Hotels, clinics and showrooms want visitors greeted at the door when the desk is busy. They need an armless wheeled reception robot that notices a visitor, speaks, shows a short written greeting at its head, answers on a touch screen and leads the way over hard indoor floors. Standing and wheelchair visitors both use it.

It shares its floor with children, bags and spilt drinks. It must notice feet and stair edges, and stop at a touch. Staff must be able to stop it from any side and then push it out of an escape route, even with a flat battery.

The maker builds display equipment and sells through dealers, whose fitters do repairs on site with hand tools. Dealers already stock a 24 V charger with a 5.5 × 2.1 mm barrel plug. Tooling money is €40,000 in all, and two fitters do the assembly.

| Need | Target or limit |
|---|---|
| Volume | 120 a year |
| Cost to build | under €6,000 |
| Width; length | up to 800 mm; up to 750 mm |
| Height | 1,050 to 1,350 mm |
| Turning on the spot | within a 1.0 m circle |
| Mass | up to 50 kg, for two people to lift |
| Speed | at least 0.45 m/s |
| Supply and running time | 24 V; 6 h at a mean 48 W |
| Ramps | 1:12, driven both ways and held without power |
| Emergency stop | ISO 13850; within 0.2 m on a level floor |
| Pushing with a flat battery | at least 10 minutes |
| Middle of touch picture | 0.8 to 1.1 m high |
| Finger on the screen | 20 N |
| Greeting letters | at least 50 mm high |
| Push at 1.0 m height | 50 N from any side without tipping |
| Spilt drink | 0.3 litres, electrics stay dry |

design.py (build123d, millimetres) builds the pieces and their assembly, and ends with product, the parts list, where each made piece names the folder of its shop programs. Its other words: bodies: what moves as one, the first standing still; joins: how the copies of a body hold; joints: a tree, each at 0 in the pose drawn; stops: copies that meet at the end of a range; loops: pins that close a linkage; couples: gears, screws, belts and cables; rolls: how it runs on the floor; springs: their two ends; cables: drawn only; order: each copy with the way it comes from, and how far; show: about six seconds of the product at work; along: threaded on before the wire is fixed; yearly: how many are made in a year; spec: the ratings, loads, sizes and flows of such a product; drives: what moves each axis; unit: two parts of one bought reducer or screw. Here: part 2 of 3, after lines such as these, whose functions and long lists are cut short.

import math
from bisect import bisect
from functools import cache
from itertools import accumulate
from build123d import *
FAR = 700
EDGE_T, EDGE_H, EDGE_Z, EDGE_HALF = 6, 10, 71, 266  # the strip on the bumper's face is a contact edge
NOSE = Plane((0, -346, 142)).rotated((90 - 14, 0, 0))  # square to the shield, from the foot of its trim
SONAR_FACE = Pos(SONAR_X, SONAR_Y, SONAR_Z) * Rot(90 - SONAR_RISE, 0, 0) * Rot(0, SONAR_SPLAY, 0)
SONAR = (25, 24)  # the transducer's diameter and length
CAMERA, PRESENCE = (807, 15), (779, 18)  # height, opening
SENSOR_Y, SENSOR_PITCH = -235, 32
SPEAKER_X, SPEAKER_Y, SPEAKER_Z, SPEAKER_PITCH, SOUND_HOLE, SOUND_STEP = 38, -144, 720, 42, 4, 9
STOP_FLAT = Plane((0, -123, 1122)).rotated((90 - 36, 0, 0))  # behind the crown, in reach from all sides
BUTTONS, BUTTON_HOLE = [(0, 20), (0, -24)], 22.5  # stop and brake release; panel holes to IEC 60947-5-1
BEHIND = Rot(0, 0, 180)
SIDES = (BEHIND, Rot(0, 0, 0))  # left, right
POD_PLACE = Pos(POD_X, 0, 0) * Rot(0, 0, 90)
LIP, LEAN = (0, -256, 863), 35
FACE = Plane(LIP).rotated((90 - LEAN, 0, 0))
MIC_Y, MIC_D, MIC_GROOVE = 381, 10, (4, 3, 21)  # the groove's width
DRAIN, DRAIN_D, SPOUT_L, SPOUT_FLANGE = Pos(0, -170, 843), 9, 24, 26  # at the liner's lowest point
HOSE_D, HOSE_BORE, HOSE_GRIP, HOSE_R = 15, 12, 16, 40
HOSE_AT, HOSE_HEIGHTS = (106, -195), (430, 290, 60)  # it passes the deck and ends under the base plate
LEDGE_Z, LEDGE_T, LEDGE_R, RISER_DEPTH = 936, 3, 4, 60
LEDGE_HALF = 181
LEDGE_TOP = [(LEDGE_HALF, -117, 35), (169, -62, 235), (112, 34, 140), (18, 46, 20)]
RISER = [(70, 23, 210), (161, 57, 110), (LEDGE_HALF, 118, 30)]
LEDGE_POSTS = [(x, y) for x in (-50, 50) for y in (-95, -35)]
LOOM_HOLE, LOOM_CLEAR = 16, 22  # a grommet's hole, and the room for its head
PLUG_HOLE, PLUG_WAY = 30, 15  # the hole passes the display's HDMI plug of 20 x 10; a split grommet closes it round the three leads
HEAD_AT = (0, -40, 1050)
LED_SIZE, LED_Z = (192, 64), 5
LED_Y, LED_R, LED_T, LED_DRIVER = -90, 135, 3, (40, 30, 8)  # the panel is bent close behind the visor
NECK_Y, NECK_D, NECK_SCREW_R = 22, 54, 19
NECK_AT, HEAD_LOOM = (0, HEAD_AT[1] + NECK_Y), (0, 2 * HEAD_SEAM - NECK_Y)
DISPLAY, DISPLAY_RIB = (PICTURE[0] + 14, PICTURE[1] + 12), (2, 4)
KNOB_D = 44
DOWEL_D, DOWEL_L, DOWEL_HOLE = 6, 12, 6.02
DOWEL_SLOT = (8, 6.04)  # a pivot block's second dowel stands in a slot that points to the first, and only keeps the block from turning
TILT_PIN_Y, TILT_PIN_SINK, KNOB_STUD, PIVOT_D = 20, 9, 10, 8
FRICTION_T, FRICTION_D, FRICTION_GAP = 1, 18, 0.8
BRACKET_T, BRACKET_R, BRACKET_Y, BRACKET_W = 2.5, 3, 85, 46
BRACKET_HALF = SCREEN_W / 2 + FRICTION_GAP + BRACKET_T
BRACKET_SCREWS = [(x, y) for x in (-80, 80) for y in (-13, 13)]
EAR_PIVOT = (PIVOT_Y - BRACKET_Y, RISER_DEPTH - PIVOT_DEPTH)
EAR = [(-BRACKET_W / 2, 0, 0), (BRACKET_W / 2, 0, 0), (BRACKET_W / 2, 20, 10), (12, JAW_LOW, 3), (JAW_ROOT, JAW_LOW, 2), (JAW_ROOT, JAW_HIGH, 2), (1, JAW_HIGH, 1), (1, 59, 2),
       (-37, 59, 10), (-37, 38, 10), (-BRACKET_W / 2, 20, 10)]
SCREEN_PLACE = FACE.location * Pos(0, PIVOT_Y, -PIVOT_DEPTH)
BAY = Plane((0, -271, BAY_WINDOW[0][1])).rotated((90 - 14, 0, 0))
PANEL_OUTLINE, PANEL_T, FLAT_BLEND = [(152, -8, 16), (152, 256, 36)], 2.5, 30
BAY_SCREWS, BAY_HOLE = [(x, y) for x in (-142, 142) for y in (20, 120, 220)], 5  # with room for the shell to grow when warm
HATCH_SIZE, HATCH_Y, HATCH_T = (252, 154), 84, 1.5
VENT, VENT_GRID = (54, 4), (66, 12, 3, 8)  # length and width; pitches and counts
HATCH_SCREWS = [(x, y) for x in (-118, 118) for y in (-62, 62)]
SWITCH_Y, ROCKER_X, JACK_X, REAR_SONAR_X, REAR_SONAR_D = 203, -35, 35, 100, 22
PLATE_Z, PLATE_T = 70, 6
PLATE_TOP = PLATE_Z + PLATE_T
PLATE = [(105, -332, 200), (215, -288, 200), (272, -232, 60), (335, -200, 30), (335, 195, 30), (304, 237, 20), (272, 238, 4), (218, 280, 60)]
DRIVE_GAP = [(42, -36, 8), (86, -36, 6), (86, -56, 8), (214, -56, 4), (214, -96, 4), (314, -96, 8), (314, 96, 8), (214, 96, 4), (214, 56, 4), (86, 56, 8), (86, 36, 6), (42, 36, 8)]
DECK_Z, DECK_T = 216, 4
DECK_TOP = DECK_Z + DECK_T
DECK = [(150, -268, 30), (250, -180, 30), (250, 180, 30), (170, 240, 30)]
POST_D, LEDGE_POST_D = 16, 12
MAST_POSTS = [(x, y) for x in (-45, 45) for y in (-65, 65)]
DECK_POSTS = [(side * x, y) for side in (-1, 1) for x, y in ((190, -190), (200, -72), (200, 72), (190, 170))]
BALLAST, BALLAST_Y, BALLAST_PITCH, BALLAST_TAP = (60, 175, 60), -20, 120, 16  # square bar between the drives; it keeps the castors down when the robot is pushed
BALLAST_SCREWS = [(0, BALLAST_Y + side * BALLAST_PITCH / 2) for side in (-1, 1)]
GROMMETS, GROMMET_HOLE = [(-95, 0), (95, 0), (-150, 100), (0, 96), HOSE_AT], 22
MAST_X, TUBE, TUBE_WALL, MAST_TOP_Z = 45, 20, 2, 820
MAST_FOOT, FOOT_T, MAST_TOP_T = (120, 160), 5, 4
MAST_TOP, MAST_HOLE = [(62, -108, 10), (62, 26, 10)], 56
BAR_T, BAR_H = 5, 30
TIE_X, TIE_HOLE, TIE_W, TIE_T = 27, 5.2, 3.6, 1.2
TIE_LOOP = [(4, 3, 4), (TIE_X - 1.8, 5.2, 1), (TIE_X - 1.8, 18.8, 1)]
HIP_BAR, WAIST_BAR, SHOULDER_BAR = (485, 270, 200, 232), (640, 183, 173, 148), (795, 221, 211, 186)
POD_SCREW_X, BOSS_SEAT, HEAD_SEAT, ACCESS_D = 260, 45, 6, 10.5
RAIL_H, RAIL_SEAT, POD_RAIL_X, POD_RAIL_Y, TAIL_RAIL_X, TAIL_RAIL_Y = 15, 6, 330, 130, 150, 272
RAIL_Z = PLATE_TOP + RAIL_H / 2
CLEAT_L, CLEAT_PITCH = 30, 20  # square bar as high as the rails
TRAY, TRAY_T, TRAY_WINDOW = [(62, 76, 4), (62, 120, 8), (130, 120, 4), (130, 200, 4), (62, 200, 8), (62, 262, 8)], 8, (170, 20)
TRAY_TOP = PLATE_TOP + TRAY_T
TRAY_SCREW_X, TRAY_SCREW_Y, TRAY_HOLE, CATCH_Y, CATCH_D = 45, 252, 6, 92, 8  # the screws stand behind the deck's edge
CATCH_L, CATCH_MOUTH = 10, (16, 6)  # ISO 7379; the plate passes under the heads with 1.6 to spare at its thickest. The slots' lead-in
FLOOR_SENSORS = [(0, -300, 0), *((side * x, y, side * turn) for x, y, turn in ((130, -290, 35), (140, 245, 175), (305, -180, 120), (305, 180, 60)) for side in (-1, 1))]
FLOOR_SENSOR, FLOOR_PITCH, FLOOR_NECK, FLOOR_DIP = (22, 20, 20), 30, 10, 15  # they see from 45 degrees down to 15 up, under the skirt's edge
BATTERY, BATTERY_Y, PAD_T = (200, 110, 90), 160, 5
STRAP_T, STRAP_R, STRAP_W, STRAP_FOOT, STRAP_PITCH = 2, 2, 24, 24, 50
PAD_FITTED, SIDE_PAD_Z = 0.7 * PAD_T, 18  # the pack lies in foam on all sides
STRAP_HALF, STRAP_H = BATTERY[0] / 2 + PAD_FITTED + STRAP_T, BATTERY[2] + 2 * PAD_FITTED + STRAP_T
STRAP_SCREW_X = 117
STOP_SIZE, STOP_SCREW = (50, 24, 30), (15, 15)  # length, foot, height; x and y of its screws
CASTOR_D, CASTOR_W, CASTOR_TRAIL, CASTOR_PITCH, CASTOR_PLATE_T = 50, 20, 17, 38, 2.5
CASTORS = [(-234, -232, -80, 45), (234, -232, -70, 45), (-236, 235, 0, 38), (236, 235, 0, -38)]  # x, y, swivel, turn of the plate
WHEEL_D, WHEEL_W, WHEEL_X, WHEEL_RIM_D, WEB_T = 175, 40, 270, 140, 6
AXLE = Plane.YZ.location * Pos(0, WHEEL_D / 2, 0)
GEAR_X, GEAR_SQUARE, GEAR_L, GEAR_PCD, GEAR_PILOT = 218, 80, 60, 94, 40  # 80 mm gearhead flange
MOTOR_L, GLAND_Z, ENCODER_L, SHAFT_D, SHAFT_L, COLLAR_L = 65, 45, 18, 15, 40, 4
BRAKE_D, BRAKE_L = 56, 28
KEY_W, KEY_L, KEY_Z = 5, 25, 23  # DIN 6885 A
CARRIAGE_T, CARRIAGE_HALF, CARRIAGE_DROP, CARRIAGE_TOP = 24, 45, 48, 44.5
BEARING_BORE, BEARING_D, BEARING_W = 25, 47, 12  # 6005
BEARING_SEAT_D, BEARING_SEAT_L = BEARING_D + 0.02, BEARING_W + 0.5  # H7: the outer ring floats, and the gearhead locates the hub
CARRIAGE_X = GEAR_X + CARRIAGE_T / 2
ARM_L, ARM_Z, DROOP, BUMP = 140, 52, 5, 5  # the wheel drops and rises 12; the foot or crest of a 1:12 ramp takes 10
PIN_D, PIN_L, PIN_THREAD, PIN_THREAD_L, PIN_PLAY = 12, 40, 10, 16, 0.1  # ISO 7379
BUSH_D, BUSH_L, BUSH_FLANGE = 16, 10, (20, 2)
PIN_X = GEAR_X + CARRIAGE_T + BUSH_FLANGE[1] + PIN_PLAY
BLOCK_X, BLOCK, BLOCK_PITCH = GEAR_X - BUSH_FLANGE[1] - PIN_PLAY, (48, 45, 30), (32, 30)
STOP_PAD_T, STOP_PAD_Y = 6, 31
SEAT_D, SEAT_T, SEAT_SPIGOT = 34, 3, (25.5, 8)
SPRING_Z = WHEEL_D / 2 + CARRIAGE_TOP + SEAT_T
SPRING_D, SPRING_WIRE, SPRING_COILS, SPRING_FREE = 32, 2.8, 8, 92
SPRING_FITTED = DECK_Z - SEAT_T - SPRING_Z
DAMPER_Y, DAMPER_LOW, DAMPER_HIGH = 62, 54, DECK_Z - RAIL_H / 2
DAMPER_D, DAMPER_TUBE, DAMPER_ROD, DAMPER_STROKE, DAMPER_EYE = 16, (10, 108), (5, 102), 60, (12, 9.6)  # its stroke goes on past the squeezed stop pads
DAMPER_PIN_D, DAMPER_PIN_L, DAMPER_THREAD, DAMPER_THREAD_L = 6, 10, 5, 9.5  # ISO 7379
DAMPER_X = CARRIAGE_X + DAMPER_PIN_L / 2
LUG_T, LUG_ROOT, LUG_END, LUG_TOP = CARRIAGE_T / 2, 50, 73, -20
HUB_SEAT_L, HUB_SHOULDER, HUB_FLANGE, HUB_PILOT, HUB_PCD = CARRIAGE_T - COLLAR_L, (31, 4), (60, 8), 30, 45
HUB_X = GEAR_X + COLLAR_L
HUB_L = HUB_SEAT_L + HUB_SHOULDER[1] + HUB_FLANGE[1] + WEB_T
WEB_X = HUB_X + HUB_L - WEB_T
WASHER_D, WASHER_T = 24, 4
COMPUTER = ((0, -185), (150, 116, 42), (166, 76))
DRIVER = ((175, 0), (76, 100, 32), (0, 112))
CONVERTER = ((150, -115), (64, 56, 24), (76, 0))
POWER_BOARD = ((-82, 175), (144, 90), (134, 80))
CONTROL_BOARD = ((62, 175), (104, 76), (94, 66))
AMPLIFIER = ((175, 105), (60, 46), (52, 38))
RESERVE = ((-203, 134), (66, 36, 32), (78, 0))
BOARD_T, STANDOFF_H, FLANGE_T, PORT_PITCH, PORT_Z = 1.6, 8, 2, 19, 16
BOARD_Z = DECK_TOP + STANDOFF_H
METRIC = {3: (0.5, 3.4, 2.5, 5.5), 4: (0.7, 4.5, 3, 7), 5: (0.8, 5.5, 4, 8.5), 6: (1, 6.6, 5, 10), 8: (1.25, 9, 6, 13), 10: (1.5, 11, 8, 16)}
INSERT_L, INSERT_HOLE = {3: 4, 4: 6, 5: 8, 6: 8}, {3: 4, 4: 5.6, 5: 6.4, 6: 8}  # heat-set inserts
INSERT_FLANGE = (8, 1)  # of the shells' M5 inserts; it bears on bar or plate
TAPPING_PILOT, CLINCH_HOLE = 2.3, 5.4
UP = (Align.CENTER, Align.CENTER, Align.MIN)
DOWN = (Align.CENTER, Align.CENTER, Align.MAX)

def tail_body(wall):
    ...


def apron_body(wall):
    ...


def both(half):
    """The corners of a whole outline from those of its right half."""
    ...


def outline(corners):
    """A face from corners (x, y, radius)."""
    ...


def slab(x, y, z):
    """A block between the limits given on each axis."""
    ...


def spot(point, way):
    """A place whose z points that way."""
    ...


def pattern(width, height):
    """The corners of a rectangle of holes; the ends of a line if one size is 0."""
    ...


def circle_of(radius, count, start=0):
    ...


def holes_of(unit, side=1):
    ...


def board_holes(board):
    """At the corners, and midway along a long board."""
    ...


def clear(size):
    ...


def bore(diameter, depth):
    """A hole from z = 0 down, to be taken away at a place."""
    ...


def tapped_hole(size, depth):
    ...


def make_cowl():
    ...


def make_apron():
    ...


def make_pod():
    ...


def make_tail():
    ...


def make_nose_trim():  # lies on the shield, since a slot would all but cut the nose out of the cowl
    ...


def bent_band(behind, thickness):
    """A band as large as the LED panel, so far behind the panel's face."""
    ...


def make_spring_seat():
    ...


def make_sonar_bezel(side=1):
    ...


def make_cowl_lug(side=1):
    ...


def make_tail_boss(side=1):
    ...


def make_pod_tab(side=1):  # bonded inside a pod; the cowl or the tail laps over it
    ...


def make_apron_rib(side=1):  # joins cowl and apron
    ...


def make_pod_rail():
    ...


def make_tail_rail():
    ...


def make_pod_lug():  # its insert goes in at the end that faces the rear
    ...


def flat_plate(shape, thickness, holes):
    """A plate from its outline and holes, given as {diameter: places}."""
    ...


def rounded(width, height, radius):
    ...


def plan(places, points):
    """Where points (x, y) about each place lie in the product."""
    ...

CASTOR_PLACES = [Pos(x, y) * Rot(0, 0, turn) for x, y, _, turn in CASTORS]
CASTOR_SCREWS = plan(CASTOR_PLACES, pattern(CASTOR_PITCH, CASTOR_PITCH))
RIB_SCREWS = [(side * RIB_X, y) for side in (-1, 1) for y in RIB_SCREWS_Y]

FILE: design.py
CLEATS = [*(side * Pos(POD_RAIL_X - RAIL_H / 2, y) * Rot(0, 0, -90) for side in SIDES for y in (-POD_RAIL_Y, POD_RAIL_Y)),
          *(Pos(x, TAIL_RAIL_Y - RAIL_H / 2) for x in (-TAIL_RAIL_X, TAIL_RAIL_X))]
FLOOR_PLACES = [Pos(x, y) * Rot(0, 0, turn) for x, y, turn in FLOOR_SENSORS]
BLOCK_PLACES = [Pos(0, -ARM_L) * side * Pos(BLOCK_X - BLOCK[0] / 2, 0) for side in SIDES]
CLEAT_SCREWS, FLOOR_SCREWS = plan(CLEATS, pattern(CLEAT_PITCH, 0)), plan(FLOOR_PLACES, pattern(FLOOR_PITCH, 0))
BLOCK_SCREWS, BLOCK_DOWELS = plan(BLOCK_PLACES, pattern(*BLOCK_PITCH)), plan(BLOCK_PLACES, pattern(0, BLOCK_PITCH[1]))
DOWEL_HOLES, DOWEL_SLOTS = ([(x, y) for x, y in BLOCK_DOWELS if side * (y + ARM_L) > 0] for side in (1, -1))
SPRINGS = pattern(2 * CARRIAGE_X, 0)
DAMPER_CLEATS = [Pos(side * (CARRIAGE_X - RAIL_H / 2), DAMPER_Y) * Rot(0, 0, 90) for side in (-1, 1)]
DAMPER_SCREWS = plan(DAMPER_CLEATS, pattern(CLEAT_PITCH, 0))
TRAY_SCREWS, TRAY_CATCHES = ([(side * TRAY_SCREW_X, y) for side in (-1, 1)] for y in (TRAY_SCREW_Y, CATCH_Y))
STOP_PLACES = [Pos(0, BATTERY_Y, TRAY_TOP) * side * Pos(0, BATTERY[1] / 2 + PAD_FITTED, 0) for side in SIDES]
BATTERY_SCREWS = [(u, BATTERY_Y + v) for u, v in pattern(2 * STRAP_SCREW_X, STRAP_PITCH) + pattern(2 * STOP_SCREW[0], BATTERY[1] + 2 * (PAD_FITTED + STOP_SCREW[1]))]
UNIT_SCREWS = holes_of(COMPUTER) + holes_of(RESERVE) + [p for unit in (DRIVER, CONVERTER) for side in (-1, 1) for p in holes_of(unit, side)]
STANDOFFS = [p for board in (POWER_BOARD, CONTROL_BOARD, AMPLIFIER) for p in plan([Pos(board[0])], board_holes(board))]
PANEL_SCREWS = [(x, HATCH_Y + y) for x, y in HATCH_SCREWS]
NECK_SCREWS = [(NECK_AT[0] + u, NECK_AT[1] + v) for u, v in circle_of(NECK_SCREW_R, 3, -90)]


PLATE_THREADS = {3: FLOOR_SCREWS, 5: CASTOR_SCREWS + CLEAT_SCREWS + TRAY_SCREWS, 6: TRAY_CATCHES}
DECK_THREADS = {3: STANDOFFS, 4: UNIT_SCREWS, 5: SPRINGS + DAMPER_SCREWS}


def dowel_slots(under=0):
    with BuildSketch(mode=Mode.PRIVATE) as slots:
        with Locations(DOWEL_SLOTS):
            SlotOverall(*(size - under for size in DOWEL_SLOT), rotation=90)
    return slots.faces()


def make_base_plate(under=0):  # the blank's slots are so much under size
    shape = outline(both(PLATE)) - [outline([(side * x, y, r) for x, y, r in DRIVE_GAP]) for side in (-1, 1)] - dowel_slots(under)
    return flat_plate(shape, PLATE_T, {
        **PLATE_THREADS,
        DOWEL_HOLE: DOWEL_HOLES,
        2 * clear(8): MAST_POSTS + DECK_POSTS + BALLAST_SCREWS,
        2 * clear(6): BLOCK_SCREWS + RIB_SCREWS,  # the M5 screws of the ribs have room to set the seams
        FLOOR_NECK + 0.4: [sensor[:2] for sensor in FLOOR_SENSORS],
        110: [(-70, -180), (70, -180)]})


def make_deck():
    return flat_plate(outline(both(DECK)), DECK_T, {2 * clear(8): MAST_POSTS + DECK_POSTS, GROMMET_HOLE: GROMMETS, **DECK_THREADS})


def make_battery_tray():  # its slots slide under two catches
    mouth, lead = CATCH_MOUTH
    with BuildPart() as tray:
        add(flat_plate(outline(both(TRAY)), TRAY_T, {5: BATTERY_SCREWS, TRAY_HOLE: TRAY_SCREWS}))
        with BuildSketch():
            with Locations((0, BATTERY_Y)):
                RectangleRounded(*TRAY_WINDOW, 6)
            with Locations([(x, TRAY[0][1]) for x, _ in TRAY_CATCHES]):
                SlotCenterToCenter(2 * (CATCH_Y - TRAY[0][1]), CATCH_D + 0.6, rotation=90)
                Polygon((-mouth / 2, 0), (mouth / 2, 0), (CATCH_D / 2, lead), (-CATCH_D / 2, lead), align=None)
        extrude(amount=TRAY_T, mode=Mode.SUBTRACT)
    return tray.part


def make_mast_foot():  # the holes under the tubes vent them
    return flat_plate(rounded(*MAST_FOOT, 12), FOOT_T, {2 * clear(8): MAST_POSTS, 8: [(-MAST_X, 0), (MAST_X, 0)]})


def make_mast_top():
    return flat_plate(outline(both(MAST_TOP)), MAST_TOP_T, {2 * clear(5): LEDGE_POSTS, MAST_HOLE: [NECK_AT]})


def cross_bar(bar, *more):
    """The front shell's screws have room to set the seams; the rear shell's go into threads. Two holes take a cable tie."""
    _, half, front, rear = bar
    return flat_plate(rounded(2 * half, BAR_H, 8), BAR_T, {2 * clear(6): [p for x in (front, *more) for p in pattern(2 * x, 0)], 5: pattern(2 * rear, 0),
                                                           TIE_HOLE: pattern(2 * TIE_X, 0)})


def make_hip_bar():
    return cross_bar(HIP_BAR, POD_SCREW_X)


def make_waist_bar():
    return cross_bar(WAIST_BAR)


def make_shoulder_bar():
    return cross_bar(SHOULDER_BAR)


MAST_L = MAST_TOP_Z - DECK_TOP - FOOT_T


def make_mast_tube():
    with BuildPart() as tube:
        with BuildSketch():
            RectangleRounded(TUBE, TUBE, TUBE_WALL + 1)
            RectangleRounded(TUBE - 2 * TUBE_WALL, TUBE - 2 * TUBE_WALL, 1, mode=Mode.SUBTRACT)
        extrude(amount=MAST_L)
    return tube.part


def make_service_panel():
    with BuildPart() as panel:
        add(flat_plate(outline(both(PANEL_OUTLINE)), PANEL_T, {CLINCH_HOLE: PANEL_SCREWS + BAY_SCREWS}))
        with BuildSketch():
            with Locations((0, HATCH_Y)):
                RectangleRounded(HATCH_SIZE[0] - 30, HATCH_SIZE[1] - 20, 8)
            with Locations((-REAR_SONAR_X, SWITCH_Y), (REAR_SONAR_X, SWITCH_Y)):
                Circle(REAR_SONAR_D / 2 + 0.1)
            with Locations((ROCKER_X, SWITCH_Y)):
                Rectangle(22.2, 28.2)
            with Locations((JACK_X, SWITCH_Y)):
                Circle(4.2)
        extrude(amount=PANEL_T, mode=Mode.SUBTRACT)
    return panel.part


def make_hatch():
    with BuildPart() as hatch:
        add(flat_plate(rounded(*HATCH_SIZE, 10), HATCH_T, {2 * clear(4): HATCH_SCREWS}))
        with BuildSketch():
            with GridLocations(*VENT_GRID):
                SlotOverall(*VENT)
        extrude(amount=HATCH_T, mode=Mode.SUBTRACT)
    return hatch.part


def make_hub_washer():
    return flat_plate(Face(Wire.make_circle(WASHER_D / 2)), WASHER_T, {2 * clear(5): [(0, 0)]})


def make_stop_pad():
    return flat_plate(Face(Wire.make_circle(CARRIAGE_T / 2)), STOP_PAD_T, {})


def make_battery_pad():
    return flat_plate(rounded(BATTERY[0] - 16, STRAP_W, 3), PAD_T, {})


def make_side_pad():
    return flat_plate(rounded(STRAP_W, STRAP_W, 3), PAD_T, {})


def make_friction_washer():
    return flat_plate(Face(Wire.make_circle(FRICTION_D / 2)), FRICTION_T, {PIVOT_D + 0.4: [(0, 0)]})


def make_battery_strap():
    t, r, half, end = STRAP_T, STRAP_R, STRAP_HALF, STRAP_HALF + STRAP_FOOT
    with BuildPart() as strap:
        with BuildSketch(Plane.XZ):
            add(outline(both([(half - t, STRAP_H - t, r), (half - t, 0, r + t), (end, 0, 0), (end, t, 0), (half, t, r), (half, STRAP_H, r + t)])))
        extrude(amount=STRAP_W / 2, both=True)
        with Locations(pattern(2 * STRAP_SCREW_X, 0)):
            Hole(clear(5))
    return strap.part


def make_battery_stop():
    (length, foot, height), t, r = STOP_SIZE, STRAP_T, STRAP_R
    with BuildPart() as stop:
        with BuildSketch(Plane.YZ):
            add(outline([(0, 0, r + t), (foot, 0, 0), (foot, t, 0), (t, t, r), (t, height, 0), (0, height, 0)]))
        extrude(amount=length / 2, both=True)
        with Locations([(side * STOP_SCREW[0], STOP_SCREW[1]) for side in (-1, 1)]):
            Hole(clear(5))
    return stop.part


def bracket_ear():
    with BuildSketch(mode=Mode.PRIVATE) as ear:
        add(outline(EAR))
        with Locations(EAR_PIVOT):
            Circle(PIVOT_D / 2 + 0.12, mode=Mode.SUBTRACT)
    return ear.face()


def make_screen_bracket():
    t, r, half = BRACKET_T, BRACKET_R, BRACKET_HALF
    with BuildPart() as bracket:
        with BuildSketch(Plane.XZ):
            add(outline(both([(half, 0, r + t), (half, 100, 0), (half - t, 100, 0), (half - t, t, r)])))
        extrude(amount=100, both=True)
        with BuildSketch(Plane.YZ):
            add(bracket_ear())
        extrude(amount=half, both=True, mode=Mode.INTERSECT)
        with Locations(BRACKET_SCREWS):
            Hole(clear(4))
        Hole(PLUG_HOLE / 2)
    return bracket.part


RISER_PLANE = FACE.offset(-RISER_DEPTH)
BEND_UP = (LEDGE_Z - RISER_PLANE.origin.Z) / RISER_PLANE.y_dir.Z  # where the faces of riser and ledge would meet
BEND_Y = (RISER_PLANE.origin + RISER_PLANE.y_dir * BEND_UP).Y
BEND_SETBACK = (LEDGE_R + LEDGE_T) * math.tan(math.radians(90 - LEAN) / 2)
RISER_SCREWS = [(x, BRACKET_Y + y) for x, y in BRACKET_SCREWS]


def ledge_top():
    start = BEND_Y + BEND_SETBACK
    return outline(both([(LEDGE_HALF, start, 0), *LEDGE_TOP]))


def ledge_riser():
    return outline(both([*RISER, (LEDGE_HALF, BEND_UP - BEND_SETBACK, 0)]))


def make_ledge():
    start = BEND_Y + BEND_SETBACK
    with BuildPart() as ledge:
        add(Pos(0, 0, LEDGE_Z - LEDGE_T) * flat_plate(ledge_top(), LEDGE_T, {2 * clear(5): LEDGE_POSTS, 2 * clear(4): NECK_SCREWS, LOOM_HOLE: [NECK_AT]}))
        with BuildSketch(Plane.XZ.offset(-start)):
            with Locations((0, LEDGE_Z - LEDGE_T / 2)):
                Rectangle(2 * LEDGE_HALF, LEDGE_T)
        revolve(axis=Axis((0, start, LEDGE_Z - LEDGE_T - LEDGE_R), (1, 0, 0)), revolution_arc=90 - LEAN)
        add(RISER_PLANE.offset(-LEDGE_T) * flat_plate(ledge_riser(), LEDGE_T, {CLINCH_HOLE: RISER_SCREWS, PLUG_HOLE: [(0, BRACKET_Y)]}))
    return ledge.part


def circuit_board(board):
    return flat_plate(rounded(*board[1], 3), BOARD_T, {3.2: board_holes(board)})


def make_power_board():
    return circuit_board(POWER_BOARD)


def make_control_board():
    return circuit_board(CONTROL_BOARD)


# ---------------------------------------------------------------- machined pieces

# Posts: diameter, length, thread, depth of thread
DECK_POST = (POST_D, DECK_Z - PLATE_TOP, 8, 20)
LEDGE_POST = (LEDGE_POST_D, LEDGE_Z - LEDGE_T - MAST_TOP_Z - MAST_TOP_T, 5, 14)
LEAD_IN = 0.5


def tapped_post(diameter, length, thread, depth):
    with BuildPart() as post:
        Cylinder(diameter / 2, length, align=UP)
        chamfer(post.edges().filter_by(GeomType.CIRCLE), LEAD_IN)
        with Locations(spot((0, 0, 0), (0, 0, -1)), Pos(0, 0, length)):
            add(tapped_hole(thread, depth), mode=Mode.SUBTRACT)
    return post.part


def make_deck_post():
    return tapped_post(*DECK_POST)


def make_ledge_post():
    return tapped_post(*LEDGE_POST)


def make_cleat():
    with BuildPart() as cleat:
        Box(CLEAT_L, RAIL_H, RAIL_H)
        with Locations(pattern(CLEAT_PITCH, 0)):
            Hole(clear(5))
        Cylinder(2.5, RAIL_H, rotation=(90, 0, 0), mode=Mode.SUBTRACT)
    return cleat.part


def make_ballast():  # z = 0 lies on the base plate
    with BuildPart() as ballast:
        Box(*BALLAST, align=UP)
        with Locations([spot((0, side * BALLAST_PITCH / 2, 0), (0, 0, -1)) for side in (-1, 1)]):
            add(tapped_hole(8, BALLAST_TAP), mode=Mode.SUBTRACT)
    return ballast.part


PIN_SINK, PIN_TAP, BLOCK_TAP = PIN_L - PIN_X + BLOCK_X, PIN_THREAD_L + 3, 13
DOWEL_SINK, DOWEL_PRESS = 7, DOWEL_D - 0.02


def make_pivot_block():  # z = 0 lies against the base plate; the pin's shoulder seats in its bore
    mouth = spot((BLOCK[0] / 2, 0, ARM_Z - PLATE_Z), (1, 0, 0))
    with BuildPart() as block:
        Box(*BLOCK, align=DOWN)
        add([mouth * bore(PIN_D, PIN_SINK), mouth * tapped_hole(PIN_THREAD, PIN_SINK + PIN_TAP)], mode=Mode.SUBTRACT)
        chamfer(block.edges().filter_by(GeomType.CIRCLE).sort_by(Axis.X)[-1], LEAD_IN)
        with Locations(pattern(*BLOCK_PITCH)):
            add(tapped_hole(6, BLOCK_TAP), mode=Mode.SUBTRACT)
        with Locations(pattern(0, BLOCK_PITCH[1])):
            add(bore(DOWEL_PRESS, DOWEL_SINK + 2), mode=Mode.SUBTRACT)
    return block.part


ARM_PIVOT, SEAT_TAP = (-ARM_L, ARM_Z - WHEEL_D / 2), 10
LUG_HOLE = (DAMPER_Y, DAMPER_LOW - WHEEL_D / 2)
GEAR_SCREWS, GEAR_SCREW_SINK = circle_of(GEAR_PCD / 2, 4, 45), 7
WHEEL_SCREWS = circle_of(HUB_PCD / 2, 4, 45)


def stop_face(y, angle):
    """The point of the carriage, y behind its pivot, that meets a stop pad once it has swung by angle."""
    place = Vector(y, PLATE_Z - STOP_PAD_T - ARM_Z).rotate(Axis.Z, -angle) + Vector(ARM_PIVOT)
    return place.X, place.Y


def carriage_outline(side):
    reach = STOP_PAD_Y + CARRIAGE_T / 2
    horn, heel = stop_face(-reach - 2, -DROOP), stop_face(reach + 9, BUMP)
    ridge = stop_face((PLATE_Z - STOP_PAD_T - ARM_Z) * math.tan(math.radians(DROOP + BUMP) / 2), -DROOP)
    corners = [(horn[0], -CARRIAGE_DROP, 6), (LUG_END, -CARRIAGE_DROP, 10), (LUG_END, LUG_TOP, 10), (CARRIAGE_HALF, LUG_TOP, 10),
               (CARRIAGE_HALF, CARRIAGE_TOP, 10), (-CARRIAGE_HALF, CARRIAGE_TOP, 10), (-CARRIAGE_HALF - 12, 0, 30), (*heel, 10), (*ridge, 10), (*horn, 2)]
    return outline([(side * x, y, r) for x, y, r in corners])


def make_carriage(side=1):
    with BuildPart() as carriage:
        with BuildSketch():
            add(carriage_outline(side))
            with Locations((side * ARM_PIVOT[0], ARM_PIVOT[1])):
                Circle(BUSH_D / 2, mode=Mode.SUBTRACT)
        extrude(amount=CARRIAGE_T)
        with Locations((0, 0, CARRIAGE_T)):
            CounterBoreHole(GEAR_PILOT / 2, BEARING_SEAT_D / 2, BEARING_SEAT_L)
        mouths = carriage.edges().filter_by(GeomType.CIRCLE).filter_by(lambda e: e.is_closed).group_by(Axis.Z)
        chamfer(mouths[0] + mouths[-1], LEAD_IN)
        with Locations([(x, y, CARRIAGE_T) for x, y in GEAR_SCREWS]):
            CounterBoreHole(clear(6), 5.5, GEAR_SCREW_SINK)
        add(spot((0, CARRIAGE_TOP, CARRIAGE_T / 2), (0, 1, 0)) * tapped_hole(5, SEAT_TAP), mode=Mode.SUBTRACT)
        add(slab(sorted((side * LUG_ROOT, side * FAR)), (-FAR, FAR), (LUG_T, FAR)), mode=Mode.SUBTRACT)
        with Locations((side * LUG_HOLE[0], LUG_HOLE[1], LUG_T)):
            Hole(DAMPER_THREAD / 2)
    return carriage.part


HUB_SEAT_D, HUB_PILOT_D, KEYWAY_TO = BEARING_BORE + 0.01, HUB_PILOT - 0.04, SHAFT_D / 2 + 2.3  # k6; f7; DIN 6885
HUB_STEPS = [(HUB_SEAT_D, HUB_SEAT_L), HUB_SHOULDER, HUB_FLANGE, (HUB_PILOT_D, WEB_T)]


def make_hub():
    with BuildPart() as hub:
        for (diameter, length), z in zip(HUB_STEPS, [0, *accumulate(length for _, length in HUB_STEPS)]):
            with Locations((0, 0, z)):
                Cylinder(diameter / 2, length, align=UP)
        Hole(SHAFT_D / 2)
        ends = hub.edges().filter_by(GeomType.CIRCLE).group_by(Axis.Z)
        chamfer(ends[0] + ends[-1].sort_by(SortBy.RADIUS)[-1:], LEAD_IN)
        with BuildSketch():
            Rectangle(KEYWAY_TO, KEY_W, align=(Align.MIN, Align.CENTER))
            with Locations(WHEEL_SCREWS):
                Circle(2.5)
        extrude(amount=HUB_L, mode=Mode.SUBTRACT)
    return hub.part


def sleeve(outer, inner, length):
    with BuildPart() as ring:
        Cylinder(outer / 2, length, align=UP)
        Hole(inner / 2)
    return ring.part


def make_spring():
    return sleeve(SPRING_D, SPRING_D - 2 * SPRING_WIRE, SPRING_FITTED)


# ---------------------------------------------------------------- bought units

def turned(*steps):
    """A stack of cylinders (diameter, from, to) along z."""
    with BuildPart() as stack:
        for diameter, low, high in steps:
            with Locations((0, 0, low)):
                Cylinder(diameter / 2, high - low, align=UP)
    return stack.part


def make_gearhead():  # z = 0 is its mounting face
    with BuildPart() as case:
        with BuildSketch():
            RectangleRounded(GEAR_SQUARE, GEAR_SQUARE, 6)
        extrude(amount=-GEAR_L)
        Cylinder(GEAR_PILOT / 2 - 0.02, COLLAR_L - 1, align=UP)
        add(turned((20.1, -14, COLLAR_L), (62, -GEAR_L, -14)), mode=Mode.SUBTRACT)
        with Locations(GEAR_SCREWS):
            add(bore(6, 16), mode=Mode.SUBTRACT)
    return case.part


def make_output_shaft():  # with the planet carriers of both stages
    with BuildPart() as shaft:
        add(turned((58, -GEAR_L + 2, -14.2), (20, -14.2, COLLAR_L), (SHAFT_D - 0.02, COLLAR_L, SHAFT_L)))
        chamfer(shaft.edges().sort_by(Axis.Z)[-1], LEAD_IN)
        add(turned((9, -GEAR_L, -GEAR_L + 17), (5, SHAFT_L - 15, SHAFT_L)), mode=Mode.SUBTRACT)
        with BuildSketch(Plane.YZ.offset(SHAFT_D / 2 - 3)):
            with Locations((0, KEY_Z)):
                SlotOverall(KEY_L, KEY_W, rotation=90)
        extrude(amount=KEY_W, mode=Mode.SUBTRACT)
    return shaft.part


def make_key():
    with BuildPart() as key:
        with BuildSketch(Plane.YZ.offset(SHAFT_D / 2 - 3)):
            SlotOverall(KEY_L, KEY_W, rotation=90)
        extrude(amount=KEY_W)
    return key.part


def make_motor_case():  # z = 0 is its face on the gearhead
    with BuildPart() as case:
        with BuildSketch():
            RectangleRounded(GEAR_SQUARE, GEAR_SQUARE, 6)
        extrude(amount=-9)
        Cylinder(39, MOTOR_L, align=DOWN)
        with Locations((0, 41, -GLAND_Z)):
            Box(20, 12, 16)
        add(turned((72, -MOTOR_L + 9, -9), (8.1, -MOTOR_L, 0)), mode=Mode.SUBTRACT)
    return case.part


def make_stator():  # twelve wound teeth
    with BuildPart() as stator:
        with BuildSketch(Plane.XY.offset(-48)):
            Circle(36)
            Circle(20, mode=Mode.SUBTRACT)
            with PolarLocations(24, 12):
                Rectangle(12, 3, mode=Mode.SUBTRACT)
        extrude(amount=32)
    return stator.part


def make_rotor():  # shaft, magnets, sun pinion, brake disc and the encoder's magnet ring
    tail = -MOTOR_L - BRAKE_L
    return turned((8, tail - 12, 16), (39, -48, -16), (14, -MOTOR_L + 9.2, -9.2), (42, -MOTOR_L - 3.2, -MOTOR_L - 0.2), (26, tail - 10, tail - 5))


def make_brake():  # springs clamp the disc until its coil is fed; coil, armature and springs are one piece
    with BuildPart() as brake:
        Cylinder(BRAKE_D / 2, BRAKE_L, align=DOWN)
        with Locations((0, BRAKE_D / 2 + 1, -BRAKE_L / 2)):
            Box(12, 8, 8)
        add(turned((44, -3.4, 0), (12, -BRAKE_L, 0)), mode=Mode.SUBTRACT)
    return brake.part


def make_encoder():
    with BuildPart() as encoder:
        Cylinder(24, ENCODER_L, align=DOWN)
        with Locations((0, 26, -ENCODER_L / 2)):
            Box(14, 10, 8)
        Cylinder(15, ENCODER_L - 3, align=DOWN, mode=Mode.SUBTRACT)
    return encoder.part


def make_wheel_centre():  # z = 0 is the middle of the tread; a closed web traps no finger
    web = WEB_X - WHEEL_X
    with BuildPart() as centre:
        Cylinder(WHEEL_RIM_D / 2, WHEEL_W)
        Hole(WHEEL_RIM_D / 2 - 5)
        with BuildSketch(Plane.XY.offset(web)):
            Circle(WHEEL_RIM_D / 2 - 4)
            Circle(HUB_PILOT / 2, mode=Mode.SUBTRACT)
            with Locations(WHEEL_SCREWS):
                Circle(clear(5), mode=Mode.SUBTRACT)
        extrude(amount=WEB_T)
    return centre.part


def make_tyre():
    with BuildPart() as tyre:
        Cylinder(WHEEL_D / 2, WHEEL_W)
        fillet(tyre.edges().filter_by(GeomType.CIRCLE), 8)
        Hole(WHEEL_RIM_D / 2)
        with Locations((0, 0, -7.5), (0, 0, 4.5)):
            add(sleeve(WHEEL_D + 2, WHEEL_D - 5, 3), mode=Mode.SUBTRACT)
    return tyre.part


def make_castor_plate():  # z = 0 is the floor
    with BuildPart() as plate:
        add(Pos(0, 0, PLATE_Z - CASTOR_PLATE_T) * flat_plate(rounded(50, 50, 6), CASTOR_PLATE_T, {2 * clear(5): pattern(CASTOR_PITCH, CASTOR_PITCH)}))
        add(turned((34, PLATE_Z - 5, PLATE_Z - CASTOR_PLATE_T), (10, PLATE_Z - 15.2, PLATE_Z - 5), (16, PLATE_Z - 17, PLATE_Z - 15.2)))
    return plate.part


def make_castor_fork():
    crown, axle = PLATE_Z - 15, CASTOR_D / 2
    with BuildPart() as fork:
        add(turned((36, crown, PLATE_Z - 5.1)))
        with BuildSketch(Plane.YZ):
            add(outline([(-12, crown + 4, 0), (CASTOR_TRAIL - 5, axle - 7, 6), (CASTOR_TRAIL + 9, axle - 7, 6), (17, crown + 4, 0)]))
        extrude(amount=CASTOR_W / 2 + 3, both=True)
        add(slab((-CASTOR_W / 2 - 0.3, CASTOR_W / 2 + 0.3), (-30, 50), (0, crown)), mode=Mode.SUBTRACT)
        Hole(5.05)
        with Locations((0, CASTOR_TRAIL, axle)):
            Cylinder(3, CASTOR_W + 10, rotation=(0, 90, 0))
    return fork.part


def make_castor_wheel():
    with BuildPart() as wheel:
        Cylinder(CASTOR_D / 2, CASTOR_W)
        fillet(wheel.edges().filter_by(GeomType.CIRCLE), 5)
        with Locations((0, 0, CASTOR_W / 2 - 2), (0, 0, -CASTOR_W / 2)):
            add(sleeve(34, 14, 2), mode=Mode.SUBTRACT)
        Hole(3.05)
    return wheel.part


def make_bush():  # z = 0 is under its flange
    with BuildPart() as bush:
        add(turned((BUSH_D + 0.03, -BUSH_L, 0), (BUSH_FLANGE[0], 0, BUSH_FLANGE[1])))
        Hole(PIN_D / 2 + 0.01)
    return bush.part


def shoulder_screw(diameter, length, size, reach, head):  # ISO 7379; z = 0 is under its head
    with BuildPart() as screw:
        add(turned((head, 0, 0.75 * diameter), (diameter - 0.03, -length, 0), (size, -length - reach, -length)))
        with BuildSketch(Plane.XY.offset(0.75 * diameter)):
            RegularPolygon(diameter / 4, 6, major_radius=False)
        extrude(amount=-0.4 * diameter, mode=Mode.SUBTRACT)
    return screw.part


def damper_end(*steps):
    """An eye about x, with its shank along z."""
    diameter, width = DAMPER_EYE
    with BuildPart() as end:
        add(turned(*steps))
        Cylinder(diameter / 2, width, rotation=(0, 90, 0))
        Cylinder(DAMPER_PIN_D / 2 + 0.02, width, rotation=(0, 90, 0), mode=Mode.SUBTRACT)
    return end.part


def make_damper_tube():
    top, bottom = DAMPER_TUBE
    with BuildPart() as tube:
        add(damper_end((8, -top, 0), (DAMPER_D, -bottom, -top)))
        add(turned((DAMPER_ROD[0] + 0.1, -bottom, -2 * top)), mode=Mode.SUBTRACT)
    return tube.part


def make_damper_rod():
    return damper_end((DAMPER_ROD[0], 0, DAMPER_ROD[1]))

def contact_edge(shape):
    """A switching strip, taped along the foot of a shell."""
    foot = shape(0) & slab((-EDGE_HALF, EDGE_HALF), (-FAR, 0), (EDGE_Z, EDGE_Z + 1))
    way = foot.faces().sort_by(Axis.Z)[0].edges().sort_by(SortBy.LENGTH)[-1]
    with BuildPart() as strip:
        with BuildSketch(Plane(way @ 0, x_dir=(0, 0, 1), z_dir=way % 0 * math.copysign(1, (way % 0).X))):
            add(outline(both([(EDGE_H / 2, 0, 0), (EDGE_H / 2, EDGE_T, 4)])))
        sweep(path=way)
    return strip.part


def make_front_contact_edge():
    return contact_edge(apron_body)


def make_rear_contact_edge():
    return contact_edge(tail_body)


def make_drain_hose():
    start, (high, low, end) = DRAIN.position + (0, 0, HOSE_GRIP - SPOUT_L), HOSE_HEIGHTS
    with BuildPart() as hose:
        with BuildLine():
            FilletPolyline(start, (start.X, start.Y, high), (*HOSE_AT, low), (*HOSE_AT, end), radius=HOSE_R)
        with BuildSketch(Plane(start)):
            Circle(HOSE_D / 2)
            Circle(HOSE_BORE / 2, mode=Mode.SUBTRACT)
        sweep()
    return hose.part


def make_hose_tie():
    with BuildPart() as tie:
        add(sleeve(HOSE_D + 2 * TIE_T, HOSE_D, TIE_W))
        with Locations((HOSE_D / 2 + TIE_T / 2, 0, TIE_W / 2)):
            Box(5, 6, 6, align=(Align.MIN, Align.CENTER, Align.CENTER))
    return tie.part


def make_floor_sensor():  # z = 0 lies against the base plate; its window looks toward -y and down
    width, length, height = FLOOR_SENSOR
    with BuildPart() as sensor:
        with BuildSketch(Plane.YZ):
            Polygon((-length / 2, 0), (height * math.tan(math.radians(FLOOR_DIP)) - length / 2, -height), (length / 2, -height), (length / 2, 0), align=None)
        extrude(amount=width / 2, both=True)
        add(Pos(0, 0, -FLANGE_T) * flat_plate(rounded(FLOOR_PITCH + 8, 10, 3), FLANGE_T, {2 * clear(3): pattern(FLOOR_PITCH, 0)}))
        Cylinder(FLOOR_NECK / 2, PLATE_T + 2, align=UP)
    return sensor.part


def make_rear_sonar():  # z = 0 is the panel's face
    with BuildPart() as sonar:
        add(turned((REAR_SONAR_D + 5, 0, 1.5), (REAR_SONAR_D, -22, 0)))
        with BuildSketch(Plane.YZ):
            barb = REAR_SONAR_D / 2 + 0.7
            Polygon((-barb, -PANEL_T), (2 - barb, -10), (barb - 2, -10), (barb, -PANEL_T), align=None)
        extrude(amount=2, both=True)
    return sonar.part


def make_battery():
    with BuildPart() as battery:
        Box(*BATTERY, align=UP)
        fillet(battery.edges(), 4)
        with Locations((-BATTERY[0] / 2 - 4, 0, 70)):
            Box(10, 16, 9)
    return battery.part


def flanged_case(unit, fins):
    """A finned case on a flange."""
    _, (width, length, height), (across, along) = unit
    with BuildPart() as case:
        add(flat_plate(rounded(max(width, across + 12), max(length, along + 12), 4), FLANGE_T, {2 * clear(4): pattern(across, along)}))
        Box(width, length, height, align=UP)
        with Locations((0, 0, height)):
            with GridLocations(width / (fins + 1), 0, fins, 1):
                Box(width / (fins + 1) * 0.6, length, height / 4, align=DOWN, mode=Mode.SUBTRACT)
    return case.part


def make_computer():
    _, (width, length, height), _ = COMPUTER
    with BuildPart() as computer:
        add(flanged_case(COMPUTER, 14))
        with Locations((0, length / 2, PORT_Z)):
            with GridLocations(PORT_PITCH, 0, 7, 1):
                Box(13, 2, 7, mode=Mode.SUBTRACT)
    return computer.part


def make_motor_driver():  # terminals toward -x
    _, (width, length, _), _ = DRIVER
    with BuildPart() as driver:
        add(flanged_case(DRIVER, 7))
        with Locations((-width / 2 - 4, 0, 12)):
            Box(8, length - 14, 12)
    return driver.part


def make_converter():
    _, (width, length, _), _ = CONVERTER
    with BuildPart() as converter:
        add(flanged_case(CONVERTER, 7))
        with Locations((0, length / 2 + 4, 11)):
            Box(width - 14, 8, 10)
    return converter.part


def make_reserve_pack():  # its lead leaves toward +y
    _, size, pitch = RESERVE
    with BuildPart() as pack:
        Box(*size, align=UP)
        fillet(pack.edges().filter_by(Axis.Z), 4)
        add(flat_plate(rounded(pitch[0] + 12, size[1], 4), FLANGE_T, {2 * clear(4): pattern(*pitch)}))
    return pack.part


def make_amplifier():
    with BuildPart() as amplifier:
        add(circuit_board(AMPLIFIER))
        with Locations((0, 0, BOARD_T)):
            Box(16, 16, 9, align=UP)
            with Locations((0, -17), (0, 17)):
                Box(30, 8, 10, align=UP)
            with Locations((-18, 0), (18, 0)):
                Cylinder(5, 13, align=UP)
    return amplifier.part


def make_led_panel():  # bent as it is fitted, with its driver on its back
    width, height, depth = LED_DRIVER
    with BuildPart() as panel:
        add(bent_band(0, LED_T))
        add(slab((-width / 2, width / 2), (LED_Y + LED_T - 1, LED_Y + LED_T + depth), (LED_Z - height / 2, LED_Z + height / 2)))
    return panel.part


def make_display():  # z = 0 is its glass
    with BuildPart() as display:
        Box(*DISPLAY, 5.5, align=DOWN)
        Box(90, 50, 9, align=DOWN)
    return display.part


def sensor_module(opening, reach):
    """A lens barrel on a strip of board; z = 0 is the board's front."""
    with BuildPart() as module:
        Cylinder(opening / 2 - 0.3, reach, align=UP)
        fillet(module.edges().sort_by(Axis.Z)[-1], 2)
        add(Pos(0, 0, -BOARD_T) * flat_plate(rounded(SENSOR_PITCH + 8, 22, 2), BOARD_T, {3.2: pattern(SENSOR_PITCH, 0)}))
        Box(12, 6, 7, align=DOWN)
    return module.part


def make_speaker():  # z = 0 is the front of its frame
    with BuildPart() as speaker:
        add(flat_plate(rounded(53, 53, 5), FLANGE_T, {3.4: pattern(SPEAKER_PITCH, SPEAKER_PITCH)}))
        with Locations((0, 0, FLANGE_T)):
            Cone(24, 16, 12, align=UP)
        add(turned((36, 14, 28)))
        Cone(22, 8, 10, align=UP, mode=Mode.SUBTRACT)
    return speaker.part


def make_knob():  # z = 0 bears on the ear
    with BuildPart() as knob:
        add(turned((KNOB_D, 0, 11), (16, 11, 22)))
        fillet(knob.edges().filter_by(GeomType.CIRCLE).filter_by(lambda e: e.center().Z > 20 or e.radius > 10), 2.5)
        with PolarLocations(KNOB_D / 2 + 1.5, 16):
            Hole(2.5)
        add(bore(6, KNOB_STUD))
    return knob.part


def panel_button(head, height, edge):  # z = 0 is the panel's face
    with BuildPart() as button:
        add(turned((29, 0, 8), (22, -14, 0), (14, 8, height), (head, max(height - 12, 8), height)))
        fillet(button.edges().sort_by(Axis.Z)[-1], edge)
        with Locations((0, 0, -14)):
            Box(15, 15, 28, align=DOWN)
    return button.part


def make_rocker():  # z = 0 is the panel's face
    with BuildPart() as rocker:
        Box(25, 32, 2, align=UP)
        Box(22, 28, 20, align=DOWN)
        with Locations(Pos(0, 0, 2) * Rot(10, 0, 0)):
            Box(19, 23, 5)
        with BuildSketch(Plane.YZ):
            Polygon((-14.7, -PANEL_T), (-13, -10), (13, -10), (14.7, -PANEL_T), align=None)
        extrude(amount=4, both=True)
    return rocker.part


def grommet(hole, plate, way=None):  # z = 0 is the plate's underside
    with BuildPart() as ring:
        add(turned((hole, 0, plate), (hole + 6, plate, plate + 2)))
        Cone(hole / 2 - 1, hole / 2 + 1, 4, align=DOWN)
        Hole((way or hole - 5) / 2)
    return ring.part


def make_cable_tie():  # round the loom on both sides of a cross bar
    loop = outline(both(TIE_LOOP))
    with BuildPart() as tie:
        with BuildSketch():
            add(Face(loop.outer_wire().offset_2d(TIE_T)))
            add(loop, mode=Mode.SUBTRACT)
        extrude(amount=TIE_W / 2, both=True)
        with Locations((0, TIE_LOOP[-1][1], 0)):
            Box(6, 5, 6, align=(Align.CENTER, Align.MIN, Align.CENTER))
    return tie.part


def hex_nut(size, flats, height):
    with BuildPart() as nut:
        with BuildSketch():
            RegularPolygon(flats / 2, 6, major_radius=False)
            Circle(size / 2, mode=Mode.SUBTRACT)
        extrude(amount=height)
    return nut.part


def make_standoff():
    with BuildPart() as standoff:
        with BuildSketch():
            RegularPolygon(2.75, 6, major_radius=False)
        extrude(amount=STANDOFF_H)
        add(bore(3, 5))
        add(Pos(0, 0, STANDOFF_H) * bore(3, 6), mode=Mode.SUBTRACT)
    return standoff.part


@cache
def cap_screw(size, length):
    _, _, key, head = METRIC[size]
    with BuildPart() as screw:
        add(turned((head, 0, size), (size, -length, 0)))
        with BuildSketch(Plane.XY.offset(size)):
            RegularPolygon(key / 2, 6, major_radius=False)
        extrude(amount=-size / 2, mode=Mode.SUBTRACT)
    return screw.part


@cache
def button_screw(size, length):
    head, height, key = {4: (7.6, 2.2, 2.5), 5: (9.5, 2.75, 3)}[size]
    with BuildPart() as screw:
        Cylinder(head / 2, height, align=UP)
        fillet(screw.edges().sort_by(Axis.Z)[-1], 0.8 * height)
        add(bore(size, length))
        with BuildSketch(Plane.XY.offset(height)):
            RegularPolygon(key / 2, 6, major_radius=False)
        extrude(amount=-0.6 * height, mode=Mode.SUBTRACT)
    return screw.part


@cache
def tapping_screw():
    with BuildPart() as screw:
        add(turned((5.5, 0, 2.4), (2.9, -7.2, 0)))
        fillet(screw.edges().sort_by(Axis.Z)[-1], 1)
        with Locations((0, 0, -7.2)):
            Cone(0.3, 1.45, 2.3, align=DOWN)
    return screw.part


@cache
def brass_insert(size, flanged=False):  # drawn as it sits, with its knurl melted in
    with BuildPart() as insert:
        add(bore(INSERT_HOLE[size] + 0.04, INSERT_L[size]))
        if flanged:
            add(bore(*INSERT_FLANGE))
        Hole(size / 2)
    return insert.part


@cache
def clinch_nut():  # M4; z = 0 is the sheet's far face
    with BuildPart() as nut:
        add(turned((CLINCH_HOLE, -0.9, 0), (7.9, 0, 2)))
        Hole(2)
    return nut.part


def make_dowel():
    with BuildPart() as dowel:
        Cylinder(DOWEL_D / 2, DOWEL_L, align=UP)
        chamfer(dowel.edges().filter_by(GeomType.CIRCLE), 0.6)
    return dowel.part


def make_jack():  # z = 0 is the panel's face
    with BuildPart() as jack:
        add(turned((10, 0, 2), (8, -8, 0), (6.5, -13, -8)))
        add(Pos(0, 0, 2) * bore(5.6, 8), mode=Mode.SUBTRACT)
    return jack.part


# ---------------------------------------------------------------- places

FRONT, REAR, DOWNWARD = Rot(90, 0, 0), Rot(-90, 0, 0), Rot(180, 0, 0)  # z toward -y, +y, -z
HEAD, HALF_TURNS = Pos(HEAD_AT), (Rot(0, 0, 0), Rot(0, 180, 0))
PANEL = BEHIND * BAY.location
ROCKER, JACK, *REAR_SONARS = (PANEL * Pos(x, SWITCH_Y) for x in (ROCKER_X, JACK_X, REAR_SONAR_X, -REAR_SONAR_X))
STOP_BUTTON, RELEASE_BUTTON = (BEHIND * STOP_FLAT.location * Pos(at) for at in BUTTONS)
SWIVELS = [Pos(x, y, 0) * Rot(0, 0, swivel) for x, y, swivel, _ in CASTORS]
CASTOR_AXLES = [swivel * Pos(0, CASTOR_TRAIL, CASTOR_D / 2) * Rot(0, 90, 0) for swivel in SWIVELS]
PIVOTS = [SCREEN_PLACE * Rot(0, 90 * side, 0) for side in (-1, 1)]
SENSORS = [Pos(0, SENSOR_Y, z) * FRONT for z, _ in (CAMERA, PRESENCE)]
SPEAKERS = [BEHIND * Pos(side * SPEAKER_X, SPEAKER_Y, SPEAKER_Z) * REAR for side in (1, -1)]
SONARS = [spot(*((side * v.X, v.Y, v.Z) for v in (SONAR_FACE.position, Plane(SONAR_FACE).z_dir))) for side in (-1, 1)]
ARM_PINS = [Pos(0, -ARM_L, ARM_Z) * side * Rot(0, 90, 0) for side in SIDES]
STOP_PADS = [(x, side * STOP_PAD_Y - ARM_L) for x, _ in SPRINGS for side in (-1, 1)]
DAMPER_EYES = [[Pos(side * DAMPER_X, DAMPER_Y, z) for side in (-1, 1)] for z in (DAMPER_HIGH, DAMPER_LOW)]
DAMPER_PINS = [spot((side * (CARRIAGE_X + DAMPER_PIN_L), DAMPER_Y, z), (side, 0, 0)) for side in (-1, 1) for z in (DAMPER_HIGH, DAMPER_LOW)]
SEATS = [Pos(x, y, SPRING_Z - SEAT_T) for x, y in SPRINGS] + [Pos(x, y, DECK_Z) * DOWNWARD for x, y in SPRINGS]
BARS = (HIP_BAR, WAIST_BAR, SHOULDER_BAR)
LUG_SCREWS = [(side * x, z) for x, z in [(bar[2], bar[0]) for bar in BARS] + [(POD_SCREW_X, HIP_BAR[0])] for side in (-1, 1)]
BATTERY_ROWS = [(0, BATTERY_Y + y) for _, y in pattern(0, STRAP_PITCH)]
SIDE_PADS = [*(stop * Pos(0, 0, SIDE_PAD_Z) * FRONT for stop in STOP_PLACES),
             *(spot((side * BATTERY[0] / 2, y, TRAY_TOP + STRAP_H / 2), (side, 0, 0)) for side in (-1, 1) for _, y in BATTERY_ROWS)]
BATTERY_Z, MOTOR_X = TRAY_TOP + PAD_FITTED, GEAR_X - GEAR_L
BRAKE_X, ENCODER_X = MOTOR_X - MOTOR_L, MOTOR_X - MOTOR_L - BRAKE_L
MIC_L = 7
CABLE_BEND = 3.2  # bend radius, in diameters
DECK_RUN, LOW_RUN, HIGH_RUN = (DECK_TOP + rise for rise in (12, 34, 48))  # heights of the looms
MIC_WAY = [(403, -90), (403, 1.8), (MIC_Y, 1.8)]  # over the liner's edge, in the hood's plane


def level(points, z, turn=Location()):
    """Places at points (x, y) on one height."""
    return [Pos(x, y, z) * turn for x, y in points]


def upright(points, y):
    """Places at points (x, z) that face the rear."""
    return [Pos(x, y, z) * REAR for x, z in points]


def on_axles(x, points=((0, 0),)):
    """Places on the left drive, then on the right one."""
    return [side * AXLE * place for side in SIDES for place in level(points, x)]


def copies(shape, places, base=Location()):
    return [base * place * shape for place in places]


if __name__ == "__main__":
    assembly = Compound(children=[
        Pos(0, 0, PLATE_Z) * make_base_plate(),  # Base plate-1
        *copies(make_castor_plate(), CASTOR_PLACES),  # Castor plate
        *copies(make_castor_fork(), SWIVELS),  # Castor fork
        *copies(make_castor_wheel(), CASTOR_AXLES),  # Castor wheel
        *copies(cap_screw(5, 8), level(CASTOR_SCREWS, PLATE_Z - CASTOR_PLATE_T, DOWNWARD)),  # Castor screw
        *copies(make_floor_sensor(), FLOOR_PLACES, Pos(0, 0, PLATE_Z)),  # Floor sensor
        *copies(cap_screw(3, 6), level(FLOOR_SCREWS, PLATE_Z - FLANGE_T, DOWNWARD)),  # Floor screw
        *copies(make_cleat(), [Pos(0, 0, z) * cleat for z, cleats in ((RAIL_Z, CLEATS), (DAMPER_HIGH, DAMPER_CLEATS)) for cleat in cleats]),  # Cleat
        *copies(cap_screw(5, 20), level(CLEAT_SCREWS, PLATE_TOP + RAIL_H) + level(DAMPER_SCREWS, DECK_Z - RAIL_H, DOWNWARD)),  # Cleat screw
        *copies(make_pivot_block(), BLOCK_PLACES, Pos(0, 0, PLATE_Z)),  # Pivot block
        *copies(make_dowel(), level(BLOCK_DOWELS, PLATE_Z - DOWEL_SINK)),  # Block dowel
        *copies(cap_screw(6, 16), level(BLOCK_SCREWS, PLATE_TOP)),  # Block screw
        *copies(shoulder_screw(PIN_D, PIN_L, PIN_THREAD, PIN_THREAD_L, 18), [pin * Pos(0, 0, PIN_X) for pin in ARM_PINS]),  # Pivot pin
        *copies(make_stop_pad(), level(STOP_PADS, PLATE_Z - STOP_PAD_T)),  # Stop pad
        *copies(make_spring(), level(SPRINGS, SPRING_Z)),  # Spring
        *copies(make_spring_seat(), SEATS),  # Spring seat
        *copies(cap_screw(5, 10), [seat * Pos(0, 0, SEAT_T) for seat in SEATS]),  # Seat screw
        *copies(make_damper_tube(), DAMPER_EYES[0]),  # Damper tube
        *copies(make_damper_rod(), DAMPER_EYES[1]),  # Damper rod
        *copies(shoulder_screw(DAMPER_PIN_D, DAMPER_PIN_L, DAMPER_THREAD, DAMPER_THREAD_L, 10), DAMPER_PINS),  # Damper pin
        on_axles(GEAR_X)[0] * make_carriage(-1),  # Left carriage-1
        on_axles(GEAR_X)[1] * make_carriage(),  # Right carriage-1
        *copies(make_bush(), [pin * end for pin in ARM_PINS for end in (Pos(0, 0, GEAR_X) * DOWNWARD, Pos(0, 0, GEAR_X + CARRIAGE_T))]),  # Bush
        *copies(sleeve(BEARING_D, 32.6, BEARING_W), on_axles(GEAR_X + CARRIAGE_T - BEARING_W)),  # Bearing outer ring
        *copies(sleeve(32, BEARING_BORE, BEARING_W), on_axles(GEAR_X + CARRIAGE_T - BEARING_W)),  # Bearing inner ring
        *copies(make_gearhead(), on_axles(GEAR_X)),  # Gearhead
        *copies(make_output_shaft(), on_axles(GEAR_X)),  # Output shaft
        *copies(make_motor_case(), on_axles(MOTOR_X)),  # Motor case
        *copies(make_stator(), on_axles(MOTOR_X)),  # Stator
        *copies(make_rotor(), on_axles(MOTOR_X)),  # Rotor
        *copies(make_brake(), on_axles(BRAKE_X)),  # Brake
        *copies(make_encoder(), on_axles(ENCODER_X)),  # Encoder
        *copies(make_key(), on_axles(GEAR_X + KEY_Z)),  # Key
        *copies(cap_screw(6, 30), on_axles(GEAR_X + CARRIAGE_T - GEAR_SCREW_SINK, GEAR_SCREWS)),  # Gearhead screw
        *copies(make_hub(), on_axles(HUB_X)),  # Hub
        *copies(make_hub_washer(), on_axles(HUB_X + HUB_L)),  # Hub washer
        *copies(cap_screw(5, 16), on_axles(HUB_X + HUB_L + WASHER_T)),  # Hub screw
        *copies(make_wheel_centre(), on_axles(WHEEL_X)),  # Wheel centre
        *copies(make_tyre(), on_axles(WHEEL_X)),  # Tyre
        *copies(cap_screw(5, 12), on_axles(WEB_X + WEB_T, WHEEL_SCREWS)),  # Wheel screw
        Pos(0, 0, PLATE_TOP) * make_battery_tray(),  # Battery tray-1
        *copies(shoulder_screw(CATCH_D, CATCH_L, 6, 11, 13), level(TRAY_CATCHES, PLATE_TOP + CATCH_L)),  # Tray catch
        *copies(cap_screw(5, 16), level(TRAY_SCREWS, TRAY_TOP)),  # Tray screw
        Pos(0, BATTERY_Y, BATTERY_Z) * make_battery(),  # Battery-1
        *copies(make_battery_pad(), level(BATTERY_ROWS, TRAY_TOP) + level(BATTERY_ROWS, TRAY_TOP + STRAP_H - STRAP_T - PAD_T)),  # Battery pad
        *copies(make_side_pad(), SIDE_PADS),  # Side pad
        *copies(make_battery_strap(), level(BATTERY_ROWS, TRAY_TOP)),  # Battery strap
        *copies(make_battery_stop(), STOP_PLACES),  # Battery stop
        *copies(cap_screw(5, 8), level(BATTERY_SCREWS, TRAY_TOP + STRAP_T)),  # Battery screw
        *copies(make_deck_post(), level(DECK_POSTS + MAST_POSTS, PLATE_TOP)),  # Deck post
        *copies(cap_screw(8, 20), level(DECK_POSTS + MAST_POSTS, PLATE_Z, DOWNWARD) + level(DECK_POSTS, DECK_TOP)),  # Post screw
        Pos(0, BALLAST_Y, PLATE_TOP) * make_ballast(),  # Ballast-1
        *copies(cap_screw(8, 20), level(BALLAST_SCREWS, PLATE_Z, DOWNWARD)),  # Ballast screw
        Pos(0, 0, DECK_Z) * make_deck(),  # Deck-1
        *copies(grommet(GROMMET_HOLE, DECK_T), level(GROMMETS, DECK_Z)),  # Grommet
        Pos(*COMPUTER[0], DECK_TOP) * make_computer(),  # Computer-1
        *copies(make_motor_driver(), [side * Pos(*DRIVER[0], DECK_TOP) for side in SIDES]),  # Motor driver
        Pos(-CONVERTER[0][0], CONVERTER[0][1], DECK_TOP) * make_converter(),  # 5 V converter-1
        Pos(*CONVERTER[0], DECK_TOP) * make_converter(),  # 12 V converter-1
        Pos(*RESERVE[0], DECK_TOP) * make_reserve_pack(),  # Reserve pack-1
        *copies(cap_screw(4, 6), level(UNIT_SCREWS, DECK_TOP + FLANGE_T)),  # Unit screw
        *copies(make_standoff(), level(STANDOFFS, DECK_TOP)),  # Standoff
        Pos(*POWER_BOARD[0], BOARD_Z) * make_power_board(),  # Power board-1
        Pos(*CONTROL_BOARD[0], BOARD_Z) * make_control_board(),  # Control board-1
        Pos(*AMPLIFIER[0], BOARD_Z) * make_amplifier(),  # Amplifier-1
        *copies(cap_screw(3, 6), level(STANDOFFS, BOARD_Z + BOARD_T)),  # Board screw
        Pos(0, 0, DECK_TOP) * make_mast_foot(),  # Mast foot-1
        *copies(make_mast_tube(), level(pattern(2 * MAST_X, 0), DECK_TOP + FOOT_T)),  # Mast tube
        Pos(0, 0, MAST_TOP_Z) * make_mast_top(),  # Mast top-1
        Pos(0, TUBE / 2 + BAR_T, HIP_BAR[0]) * FRONT * make_hip_bar(),  # Hip bar-1
        Pos(0, TUBE / 2 + BAR_T, WAIST_BAR[0]) * FRONT * make_waist_bar(),  # Waist bar-1
        Pos(0, TUBE / 2 + BAR_T, SHOULDER_BAR[0]) * FRONT * make_shoulder_bar(),  # Shoulder bar-1
        *copies(cap_screw(8, 25), level(MAST_POSTS, DECK_TOP + FOOT_T)),  # Mast screw
        *copies(make_cable_tie(), [Pos(0, 0, bar[0]) for bar in (HIP_BAR, WAIST_BAR)]),  # Cable tie
        make_cowl(),  # Cowl-1
        make_apron(),  # Apron-1
        make_front_contact_edge(),  # Front contact edge-1
        make_apron_rib(-1),  # Left apron rib-1
        make_apron_rib(),  # Right apron rib-1
        NOSE.location * make_nose_trim(),  # Nose trim-1
        make_sonar_bezel(-1),  # Left sonar bezel-1
        make_sonar_bezel(),  # Right sonar bezel-1
        *copies(turned((SONAR[0], -SONAR[1], 0)), SONARS),  # Sonar
        make_cowl_lug(-1),  # Left cowl lug-1
        make_cowl_lug(),  # Right cowl lug-1
        *copies(make_pod(), [side * POD_PLACE for side in SIDES]),  # Pod
        *copies(make_pod_rail(), [side * POD_PLACE for side in SIDES]),  # Pod rail
        *copies(make_pod_lug(), [side * POD_PLACE for side in SIDES]),  # Pod lug
        *copies(make_pod_tab(-1), [side * POD_PLACE for side in SIDES]),  # Left pod tab
        *copies(make_pod_tab(), [side * POD_PLACE for side in SIDES]),  # Right pod tab
        BEHIND * make_tail(),  # Tail-1
        BEHIND * make_tail_rail(),  # Tail rail-1
        BEHIND * make_rear_contact_edge(),  # Rear contact edge-1
        BEHIND * make_tail_boss(),  # Left tail boss-1
